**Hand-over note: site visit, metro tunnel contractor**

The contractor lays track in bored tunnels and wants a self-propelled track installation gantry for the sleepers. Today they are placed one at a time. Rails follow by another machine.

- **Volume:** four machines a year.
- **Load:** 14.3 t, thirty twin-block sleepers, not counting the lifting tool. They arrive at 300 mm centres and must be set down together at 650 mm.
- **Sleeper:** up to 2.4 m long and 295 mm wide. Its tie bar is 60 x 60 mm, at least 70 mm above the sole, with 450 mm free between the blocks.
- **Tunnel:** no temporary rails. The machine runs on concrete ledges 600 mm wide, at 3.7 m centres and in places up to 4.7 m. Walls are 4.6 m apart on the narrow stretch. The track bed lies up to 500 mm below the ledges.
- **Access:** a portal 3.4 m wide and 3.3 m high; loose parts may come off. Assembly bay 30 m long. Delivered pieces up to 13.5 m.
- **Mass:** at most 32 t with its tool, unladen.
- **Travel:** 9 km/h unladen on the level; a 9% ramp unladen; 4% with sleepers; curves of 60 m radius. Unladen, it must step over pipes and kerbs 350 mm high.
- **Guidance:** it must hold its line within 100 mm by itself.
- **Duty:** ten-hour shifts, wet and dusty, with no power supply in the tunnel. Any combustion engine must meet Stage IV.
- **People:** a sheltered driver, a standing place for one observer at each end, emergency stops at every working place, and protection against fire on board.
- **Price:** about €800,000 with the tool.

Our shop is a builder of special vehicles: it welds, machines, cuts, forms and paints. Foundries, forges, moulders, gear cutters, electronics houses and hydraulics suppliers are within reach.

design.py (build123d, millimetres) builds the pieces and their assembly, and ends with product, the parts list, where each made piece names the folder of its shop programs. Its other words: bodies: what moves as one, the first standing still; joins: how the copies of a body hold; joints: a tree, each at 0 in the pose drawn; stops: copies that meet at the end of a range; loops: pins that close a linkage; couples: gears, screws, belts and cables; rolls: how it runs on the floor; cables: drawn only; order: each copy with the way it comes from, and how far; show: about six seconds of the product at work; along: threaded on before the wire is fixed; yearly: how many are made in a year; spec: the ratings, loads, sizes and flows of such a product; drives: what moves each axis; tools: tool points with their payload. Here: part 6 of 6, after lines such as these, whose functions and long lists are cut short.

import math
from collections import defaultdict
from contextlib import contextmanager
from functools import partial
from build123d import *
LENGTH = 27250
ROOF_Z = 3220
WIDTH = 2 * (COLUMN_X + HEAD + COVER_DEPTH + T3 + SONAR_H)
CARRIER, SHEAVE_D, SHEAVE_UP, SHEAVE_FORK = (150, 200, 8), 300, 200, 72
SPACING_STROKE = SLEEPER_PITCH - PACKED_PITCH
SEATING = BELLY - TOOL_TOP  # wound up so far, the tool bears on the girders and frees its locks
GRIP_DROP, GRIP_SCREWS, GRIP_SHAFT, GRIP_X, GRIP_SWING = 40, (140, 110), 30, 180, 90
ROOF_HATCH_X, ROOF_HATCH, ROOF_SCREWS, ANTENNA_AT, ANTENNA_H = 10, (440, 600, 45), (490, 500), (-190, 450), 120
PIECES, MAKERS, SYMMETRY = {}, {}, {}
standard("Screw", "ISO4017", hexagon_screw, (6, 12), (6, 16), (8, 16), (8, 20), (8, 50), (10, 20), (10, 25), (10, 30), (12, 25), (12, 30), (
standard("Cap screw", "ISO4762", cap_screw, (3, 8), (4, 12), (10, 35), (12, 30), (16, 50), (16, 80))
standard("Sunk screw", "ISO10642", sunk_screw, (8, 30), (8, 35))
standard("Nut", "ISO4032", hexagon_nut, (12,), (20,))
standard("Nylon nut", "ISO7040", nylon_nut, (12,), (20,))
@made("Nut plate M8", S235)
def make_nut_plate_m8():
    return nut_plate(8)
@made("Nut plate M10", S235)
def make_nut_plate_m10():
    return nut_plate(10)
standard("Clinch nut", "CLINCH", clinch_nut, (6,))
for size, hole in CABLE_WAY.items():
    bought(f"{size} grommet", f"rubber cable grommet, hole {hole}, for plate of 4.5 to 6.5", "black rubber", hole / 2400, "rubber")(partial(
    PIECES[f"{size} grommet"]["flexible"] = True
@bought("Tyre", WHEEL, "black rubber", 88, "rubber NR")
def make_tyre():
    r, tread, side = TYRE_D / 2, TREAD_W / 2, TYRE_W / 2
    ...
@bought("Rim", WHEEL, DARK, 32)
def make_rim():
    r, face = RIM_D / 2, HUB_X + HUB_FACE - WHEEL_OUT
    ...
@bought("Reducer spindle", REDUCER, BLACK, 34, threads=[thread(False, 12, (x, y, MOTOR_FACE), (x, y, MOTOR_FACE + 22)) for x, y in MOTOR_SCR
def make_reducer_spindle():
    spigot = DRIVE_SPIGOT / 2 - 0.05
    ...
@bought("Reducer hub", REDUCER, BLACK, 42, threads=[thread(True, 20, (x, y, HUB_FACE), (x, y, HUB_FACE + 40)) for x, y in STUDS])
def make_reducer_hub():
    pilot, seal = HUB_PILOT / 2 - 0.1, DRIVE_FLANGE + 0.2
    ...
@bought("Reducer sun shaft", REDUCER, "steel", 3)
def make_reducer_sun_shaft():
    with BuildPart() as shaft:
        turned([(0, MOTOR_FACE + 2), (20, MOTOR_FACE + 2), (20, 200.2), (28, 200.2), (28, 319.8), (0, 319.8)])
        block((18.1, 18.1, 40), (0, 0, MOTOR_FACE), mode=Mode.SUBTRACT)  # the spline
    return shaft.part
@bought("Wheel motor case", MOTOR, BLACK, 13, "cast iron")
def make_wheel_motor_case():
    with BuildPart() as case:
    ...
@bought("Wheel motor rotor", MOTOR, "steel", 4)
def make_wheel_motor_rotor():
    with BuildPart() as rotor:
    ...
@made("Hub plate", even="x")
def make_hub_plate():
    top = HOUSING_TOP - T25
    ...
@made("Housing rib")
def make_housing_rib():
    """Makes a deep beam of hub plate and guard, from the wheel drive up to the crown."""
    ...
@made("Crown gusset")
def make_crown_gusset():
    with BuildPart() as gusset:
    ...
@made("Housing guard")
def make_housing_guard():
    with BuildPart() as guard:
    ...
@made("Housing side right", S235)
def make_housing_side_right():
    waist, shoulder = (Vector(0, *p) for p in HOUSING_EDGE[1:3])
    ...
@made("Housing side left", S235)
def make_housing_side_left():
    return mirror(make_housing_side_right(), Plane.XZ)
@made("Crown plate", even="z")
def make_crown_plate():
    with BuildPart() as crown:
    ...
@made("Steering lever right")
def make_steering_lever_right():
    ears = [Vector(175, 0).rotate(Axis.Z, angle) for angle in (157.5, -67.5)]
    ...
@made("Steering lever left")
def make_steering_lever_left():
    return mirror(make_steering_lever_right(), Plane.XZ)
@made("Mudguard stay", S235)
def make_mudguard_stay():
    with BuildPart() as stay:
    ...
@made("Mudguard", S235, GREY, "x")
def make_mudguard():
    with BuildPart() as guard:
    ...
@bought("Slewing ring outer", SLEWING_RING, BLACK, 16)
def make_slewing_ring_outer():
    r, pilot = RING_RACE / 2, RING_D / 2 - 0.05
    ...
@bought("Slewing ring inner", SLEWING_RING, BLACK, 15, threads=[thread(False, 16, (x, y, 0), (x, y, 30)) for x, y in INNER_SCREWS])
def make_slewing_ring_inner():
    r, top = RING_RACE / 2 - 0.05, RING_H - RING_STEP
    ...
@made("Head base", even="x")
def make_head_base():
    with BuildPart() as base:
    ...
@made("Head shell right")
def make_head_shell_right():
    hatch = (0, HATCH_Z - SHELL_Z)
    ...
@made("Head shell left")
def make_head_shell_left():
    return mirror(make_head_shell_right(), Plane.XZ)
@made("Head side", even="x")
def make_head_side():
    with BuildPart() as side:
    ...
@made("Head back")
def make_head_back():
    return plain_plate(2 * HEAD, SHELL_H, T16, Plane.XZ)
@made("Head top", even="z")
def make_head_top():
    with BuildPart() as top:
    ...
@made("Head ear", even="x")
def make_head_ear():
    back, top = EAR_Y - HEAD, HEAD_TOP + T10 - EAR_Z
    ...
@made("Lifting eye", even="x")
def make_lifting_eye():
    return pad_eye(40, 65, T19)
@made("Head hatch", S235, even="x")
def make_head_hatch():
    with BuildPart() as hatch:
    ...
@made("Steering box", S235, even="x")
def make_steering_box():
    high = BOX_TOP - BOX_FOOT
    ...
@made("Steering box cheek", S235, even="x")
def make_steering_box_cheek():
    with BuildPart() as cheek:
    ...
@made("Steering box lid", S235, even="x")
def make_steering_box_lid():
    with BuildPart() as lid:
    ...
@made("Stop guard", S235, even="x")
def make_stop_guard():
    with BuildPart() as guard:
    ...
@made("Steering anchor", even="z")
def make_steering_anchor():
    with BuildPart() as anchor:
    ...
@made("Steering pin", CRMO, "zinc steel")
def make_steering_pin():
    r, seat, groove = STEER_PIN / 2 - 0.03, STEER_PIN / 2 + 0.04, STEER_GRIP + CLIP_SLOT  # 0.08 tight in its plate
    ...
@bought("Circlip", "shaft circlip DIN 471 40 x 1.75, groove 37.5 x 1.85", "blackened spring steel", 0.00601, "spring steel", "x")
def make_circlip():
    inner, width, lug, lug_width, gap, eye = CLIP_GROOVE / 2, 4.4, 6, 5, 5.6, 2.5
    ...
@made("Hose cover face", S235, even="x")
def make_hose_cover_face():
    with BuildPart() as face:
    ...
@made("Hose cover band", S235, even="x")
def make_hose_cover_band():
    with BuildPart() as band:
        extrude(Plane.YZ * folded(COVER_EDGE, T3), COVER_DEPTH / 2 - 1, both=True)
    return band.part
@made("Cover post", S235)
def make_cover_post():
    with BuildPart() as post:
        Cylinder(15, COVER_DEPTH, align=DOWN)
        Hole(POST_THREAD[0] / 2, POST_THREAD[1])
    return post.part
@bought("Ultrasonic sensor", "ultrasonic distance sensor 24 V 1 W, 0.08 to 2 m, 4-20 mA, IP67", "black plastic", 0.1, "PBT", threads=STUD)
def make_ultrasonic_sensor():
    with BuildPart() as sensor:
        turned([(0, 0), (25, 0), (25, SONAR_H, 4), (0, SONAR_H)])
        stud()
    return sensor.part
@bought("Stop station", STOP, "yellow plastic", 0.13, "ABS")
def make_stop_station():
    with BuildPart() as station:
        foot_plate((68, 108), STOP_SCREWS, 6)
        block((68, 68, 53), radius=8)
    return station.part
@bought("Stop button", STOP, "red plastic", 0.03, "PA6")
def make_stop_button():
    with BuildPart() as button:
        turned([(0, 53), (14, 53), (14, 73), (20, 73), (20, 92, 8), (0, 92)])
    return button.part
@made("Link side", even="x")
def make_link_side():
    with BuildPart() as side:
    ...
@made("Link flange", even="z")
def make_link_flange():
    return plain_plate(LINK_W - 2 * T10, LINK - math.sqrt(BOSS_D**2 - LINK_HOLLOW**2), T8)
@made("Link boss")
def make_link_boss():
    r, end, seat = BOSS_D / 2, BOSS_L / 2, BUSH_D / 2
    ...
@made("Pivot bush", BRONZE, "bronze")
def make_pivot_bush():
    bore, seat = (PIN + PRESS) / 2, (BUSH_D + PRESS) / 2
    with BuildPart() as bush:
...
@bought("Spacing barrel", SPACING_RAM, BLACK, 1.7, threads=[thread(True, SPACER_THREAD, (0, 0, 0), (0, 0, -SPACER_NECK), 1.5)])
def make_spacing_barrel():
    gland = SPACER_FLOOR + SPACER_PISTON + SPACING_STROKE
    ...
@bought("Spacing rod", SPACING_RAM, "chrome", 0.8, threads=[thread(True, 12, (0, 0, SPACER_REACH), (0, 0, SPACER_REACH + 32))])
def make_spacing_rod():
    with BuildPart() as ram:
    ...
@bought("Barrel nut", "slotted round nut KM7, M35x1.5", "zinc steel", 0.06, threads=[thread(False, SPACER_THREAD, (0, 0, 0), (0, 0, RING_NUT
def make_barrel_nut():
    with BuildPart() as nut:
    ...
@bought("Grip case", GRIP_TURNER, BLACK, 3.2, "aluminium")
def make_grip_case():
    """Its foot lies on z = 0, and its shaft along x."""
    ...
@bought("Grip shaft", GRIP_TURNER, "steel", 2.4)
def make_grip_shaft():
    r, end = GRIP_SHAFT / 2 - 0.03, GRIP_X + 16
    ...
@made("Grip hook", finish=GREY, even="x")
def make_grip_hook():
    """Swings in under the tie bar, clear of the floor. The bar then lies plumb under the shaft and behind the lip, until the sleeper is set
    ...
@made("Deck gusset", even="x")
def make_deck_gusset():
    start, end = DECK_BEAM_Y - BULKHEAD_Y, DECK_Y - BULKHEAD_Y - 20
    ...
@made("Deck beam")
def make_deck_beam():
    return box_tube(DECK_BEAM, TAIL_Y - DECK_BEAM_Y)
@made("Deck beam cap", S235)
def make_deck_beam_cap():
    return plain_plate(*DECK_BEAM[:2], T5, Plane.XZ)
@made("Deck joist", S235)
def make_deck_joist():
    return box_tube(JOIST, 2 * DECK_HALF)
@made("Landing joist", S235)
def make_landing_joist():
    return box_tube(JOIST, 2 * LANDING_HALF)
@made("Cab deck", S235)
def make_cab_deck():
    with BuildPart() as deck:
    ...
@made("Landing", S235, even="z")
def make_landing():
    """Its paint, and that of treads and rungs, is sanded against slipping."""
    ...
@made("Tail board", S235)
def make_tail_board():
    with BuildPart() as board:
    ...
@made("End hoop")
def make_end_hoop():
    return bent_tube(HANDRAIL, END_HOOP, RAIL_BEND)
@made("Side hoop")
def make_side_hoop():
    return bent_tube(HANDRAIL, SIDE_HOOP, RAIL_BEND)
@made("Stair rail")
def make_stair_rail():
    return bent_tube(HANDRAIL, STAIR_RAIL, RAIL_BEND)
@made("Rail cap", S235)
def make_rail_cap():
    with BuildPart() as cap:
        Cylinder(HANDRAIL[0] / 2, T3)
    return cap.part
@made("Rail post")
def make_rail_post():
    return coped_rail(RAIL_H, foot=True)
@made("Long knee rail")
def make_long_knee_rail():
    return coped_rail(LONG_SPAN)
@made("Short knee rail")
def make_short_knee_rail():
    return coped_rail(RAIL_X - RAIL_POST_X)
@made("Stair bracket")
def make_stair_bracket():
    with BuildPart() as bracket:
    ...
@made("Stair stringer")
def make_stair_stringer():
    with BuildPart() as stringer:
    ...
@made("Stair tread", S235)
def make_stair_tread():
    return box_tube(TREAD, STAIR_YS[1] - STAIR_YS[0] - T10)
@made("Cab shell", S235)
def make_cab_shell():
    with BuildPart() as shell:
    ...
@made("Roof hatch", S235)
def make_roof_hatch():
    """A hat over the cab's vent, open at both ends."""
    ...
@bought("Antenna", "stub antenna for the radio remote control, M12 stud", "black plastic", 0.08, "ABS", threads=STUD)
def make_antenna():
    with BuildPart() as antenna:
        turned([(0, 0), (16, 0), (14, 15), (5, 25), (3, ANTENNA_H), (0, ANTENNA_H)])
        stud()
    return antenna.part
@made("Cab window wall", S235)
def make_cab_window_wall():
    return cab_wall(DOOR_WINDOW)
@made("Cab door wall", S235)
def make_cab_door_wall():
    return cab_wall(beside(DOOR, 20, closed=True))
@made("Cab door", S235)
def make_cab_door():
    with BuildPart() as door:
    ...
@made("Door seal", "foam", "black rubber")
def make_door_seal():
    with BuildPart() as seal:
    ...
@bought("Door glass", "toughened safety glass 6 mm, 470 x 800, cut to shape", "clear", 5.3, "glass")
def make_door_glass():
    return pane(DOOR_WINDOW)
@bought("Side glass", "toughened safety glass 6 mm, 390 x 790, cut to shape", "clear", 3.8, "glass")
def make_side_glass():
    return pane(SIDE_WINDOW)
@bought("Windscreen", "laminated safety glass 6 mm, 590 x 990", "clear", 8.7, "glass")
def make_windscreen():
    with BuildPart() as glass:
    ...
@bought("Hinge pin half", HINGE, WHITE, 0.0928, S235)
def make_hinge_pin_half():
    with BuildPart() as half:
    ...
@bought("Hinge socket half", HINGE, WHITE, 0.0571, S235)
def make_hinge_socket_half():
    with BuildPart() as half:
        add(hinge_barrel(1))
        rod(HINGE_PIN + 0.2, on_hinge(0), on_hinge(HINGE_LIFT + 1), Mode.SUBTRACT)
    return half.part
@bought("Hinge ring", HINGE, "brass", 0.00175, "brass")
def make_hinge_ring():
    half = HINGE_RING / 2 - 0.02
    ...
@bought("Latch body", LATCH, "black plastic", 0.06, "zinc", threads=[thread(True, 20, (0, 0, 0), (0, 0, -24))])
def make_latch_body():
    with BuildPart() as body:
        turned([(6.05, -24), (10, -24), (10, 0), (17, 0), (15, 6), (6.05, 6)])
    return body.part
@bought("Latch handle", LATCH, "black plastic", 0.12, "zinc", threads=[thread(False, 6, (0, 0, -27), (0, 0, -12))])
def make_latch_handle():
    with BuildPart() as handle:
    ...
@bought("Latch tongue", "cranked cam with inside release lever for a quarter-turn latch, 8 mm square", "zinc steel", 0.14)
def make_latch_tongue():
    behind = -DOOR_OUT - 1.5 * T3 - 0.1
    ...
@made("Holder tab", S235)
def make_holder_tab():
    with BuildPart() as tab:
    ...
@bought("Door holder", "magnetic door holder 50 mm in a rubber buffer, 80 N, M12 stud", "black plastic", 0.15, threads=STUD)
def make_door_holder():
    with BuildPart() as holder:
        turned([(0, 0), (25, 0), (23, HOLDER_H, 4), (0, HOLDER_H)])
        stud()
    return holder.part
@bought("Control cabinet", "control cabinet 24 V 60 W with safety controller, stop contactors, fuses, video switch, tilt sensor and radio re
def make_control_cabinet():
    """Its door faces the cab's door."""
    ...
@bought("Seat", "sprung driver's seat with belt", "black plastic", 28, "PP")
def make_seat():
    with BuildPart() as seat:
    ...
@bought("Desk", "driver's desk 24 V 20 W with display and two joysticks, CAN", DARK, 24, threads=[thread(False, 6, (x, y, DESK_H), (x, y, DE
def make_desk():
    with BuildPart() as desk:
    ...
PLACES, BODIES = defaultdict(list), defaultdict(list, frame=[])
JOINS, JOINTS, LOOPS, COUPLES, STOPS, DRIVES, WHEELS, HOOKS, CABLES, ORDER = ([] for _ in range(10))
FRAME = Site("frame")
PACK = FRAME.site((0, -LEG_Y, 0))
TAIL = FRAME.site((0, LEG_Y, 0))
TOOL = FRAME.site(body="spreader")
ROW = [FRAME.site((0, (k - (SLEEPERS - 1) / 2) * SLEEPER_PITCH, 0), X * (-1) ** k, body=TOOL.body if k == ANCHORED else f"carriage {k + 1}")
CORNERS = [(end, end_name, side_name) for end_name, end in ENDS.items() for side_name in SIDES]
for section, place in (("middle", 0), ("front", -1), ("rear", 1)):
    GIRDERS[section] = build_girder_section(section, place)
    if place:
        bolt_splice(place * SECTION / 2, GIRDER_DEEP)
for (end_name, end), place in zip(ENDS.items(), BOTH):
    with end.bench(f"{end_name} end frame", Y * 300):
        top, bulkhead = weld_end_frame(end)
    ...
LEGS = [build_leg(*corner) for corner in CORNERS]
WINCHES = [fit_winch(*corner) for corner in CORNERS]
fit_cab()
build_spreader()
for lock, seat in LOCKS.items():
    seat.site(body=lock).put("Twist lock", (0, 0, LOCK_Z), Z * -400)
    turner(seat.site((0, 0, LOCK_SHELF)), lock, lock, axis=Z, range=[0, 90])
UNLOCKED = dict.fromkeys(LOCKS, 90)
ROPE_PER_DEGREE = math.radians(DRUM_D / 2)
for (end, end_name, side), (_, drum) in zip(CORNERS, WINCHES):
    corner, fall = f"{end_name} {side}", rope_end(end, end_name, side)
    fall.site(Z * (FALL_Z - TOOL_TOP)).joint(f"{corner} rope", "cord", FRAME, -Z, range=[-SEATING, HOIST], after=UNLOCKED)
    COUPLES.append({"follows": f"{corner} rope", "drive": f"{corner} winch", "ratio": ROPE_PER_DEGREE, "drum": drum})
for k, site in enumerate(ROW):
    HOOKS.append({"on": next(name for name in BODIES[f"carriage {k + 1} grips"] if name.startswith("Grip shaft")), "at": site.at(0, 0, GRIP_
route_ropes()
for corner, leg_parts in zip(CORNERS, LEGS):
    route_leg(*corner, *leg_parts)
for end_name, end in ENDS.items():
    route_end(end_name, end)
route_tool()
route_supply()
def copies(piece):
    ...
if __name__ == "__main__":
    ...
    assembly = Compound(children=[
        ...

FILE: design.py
        *copies("Long knee rail"),  # Long knee rail
        *copies("Short knee rail"),  # Short knee rail
        *copies("Stair bracket"),  # Stair bracket
        *copies("Stair stringer"),  # Stair stringer
        *copies("Stair tread"),  # Stair tread
        *copies("Cab shell"),  # Cab shell
        *copies("Roof hatch"),  # Roof hatch
        *copies("Antenna"),  # Antenna
        *copies("Cab window wall"),  # Cab window wall
        *copies("Cab door wall"),  # Cab door wall
        *copies("Cab door"),  # Cab door
        *copies("Door seal"),  # Door seal
        *copies("Door glass"),  # Door glass
        *copies("Side glass"),  # Side glass
        *copies("Windscreen"),  # Windscreen
        *copies("Hinge pin half"),  # Hinge pin half
        *copies("Hinge socket half"),  # Hinge socket half
        *copies("Hinge ring"),  # Hinge ring
        *copies("Latch body"),  # Latch body
        *copies("Latch handle"),  # Latch handle
        *copies("Latch tongue"),  # Latch tongue
        *copies("Holder tab"),  # Holder tab
        *copies("Door holder"),  # Door holder
        *copies("Control cabinet"),  # Control cabinet
        *copies("Seat"),  # Seat
        *copies("Desk"),  # Desk
    ])


def every(word, value):
    """All driven joints whose names end so, at one value."""
    return {entry["joint"]: value for entry in DRIVES if entry["joint"].endswith(word)}


def paid_out(rope):
    turns = {"winch": rope / ROPE_PER_DEGREE, "sheave": math.degrees(2 * rope / SHEAVE_D)}
    return {f"{end} {side} {wheel}": degrees for _, end, side in CORNERS for wheel, degrees in turns.items()}


product = {
    "name": "Tunnel track installation gantry",
    "yearly": 4,
    "pieces": PIECES,
    "bodies": BODIES,
    "joins": JOINS,
    "joints": JOINTS,
    "loops": LOOPS,
    "couples": COUPLES,
    "stops": STOPS,
    "drives": DRIVES,
    "rolls": {"along": [0, -1, 0], "wheels": WHEELS},
    "tools": HOOKS,
    # Battery rail: 24 V, two 85 Ah batteries and a 100 A alternator, through the 250 A isolator and fuse box. The fuse box feeds
    #   the starter, (2 x 25 mm2, 60 A) the control cabinet and, by relays that the cabinet works, the nose's lamps and the horns.
    # Logic rail: 24 V, 20 A, from the cabinet to its safety controller, the desk, the engine's control, the rear and work lamps
    #   and the six node boards, which make their own 5 V. The same cables carry CAN. Each of the six cameras has a power and
    #   video lead of its own to the cabinet, which switches their views to the desk.
    # Coil rail: 24 V, 40 A, through two contactors in the cabinet to the pumps' controls and the node boards (6 A each). Coils are
    #   switched in their plus wire and their current is read back; current without a command opens the contactors. So do the fifteen
    #   stop buttons (eight heads, four on the girders, two baskets, the cab), in two channels: pumps go to zero, brakes close, cylinders hold.
    # A leg's board: outputs 1-4 lift, 5-8 steering, 9-10 brake release, 11-12 speed shift, by two looms to its valve block;
    #   4-20 mA inputs, two lift strokes, two steering strokes and the ultrasonic sensor; switch inputs, two wheels' pulses.
    # An end frame's board: outputs 1-4 spread, 5-8 winches (their brakes open on the oil), 9-10 locks, 11-12 spacing (front) or grips
    #   (rear, reduced to 40 bar); 4-20 mA inputs, two spread strokes, two drum encoders and two load pins (overload and slack rope);
    #   switch inputs, two winch limits, seated, locked and open of two locks, and at the rear all grips shut and all open.
    #   The locks turn only while all four report seated.
    # Oil: two travel pumps (350 bar) feed the eight wheel motors, the work pump (250 bar) the six valve blocks. Returns pass the
    #   filter on the tank; the case drains of motors, brakes and pumps go to the tank in lines of their own.
    "cables": CABLES,
    "order": ORDER,
    "show": [
        {"move": {"roll": 1200, **every("steer", 12)}, "seconds": 0.6},
        {"move": {"roll": 2400, **every("steer", 0), **every("spread", 500)}, "seconds": 0.7},
        {"move": every("outer lift", 16), "seconds": 0.4},
        {"move": every("outer lift", 0), "seconds": 0.3},
        {"move": every("inner lift", 16), "seconds": 0.4},
        {"move": {**every("inner lift", 0), **paid_out(-SEATING)}, "seconds": 0.3},
        {"move": {**UNLOCKED, **every("spacing", -SPACING_STROKE)}, "seconds": 0.7},
        {"move": paid_out(1200), "seconds": 0.7},
        {"move": every("grips", GRIP_SWING), "seconds": 0.3},
        {"move": paid_out(900), "seconds": 0.3},
        {"move": every("spacing", 0), "seconds": 0.9},
        {"move": paid_out(1200), "seconds": 0.3},
        {"move": every("grips", 0), "seconds": 0.3},
        {"move": paid_out(-SEATING), "seconds": 0.7},
        {"move": every("lock", 0), "seconds": 0.2},
    ],
    "spec": {"size": [WIDTH, LENGTH, ROOF_Z + ANTENNA_H], "grams": 25500000, "volts": 24},
}
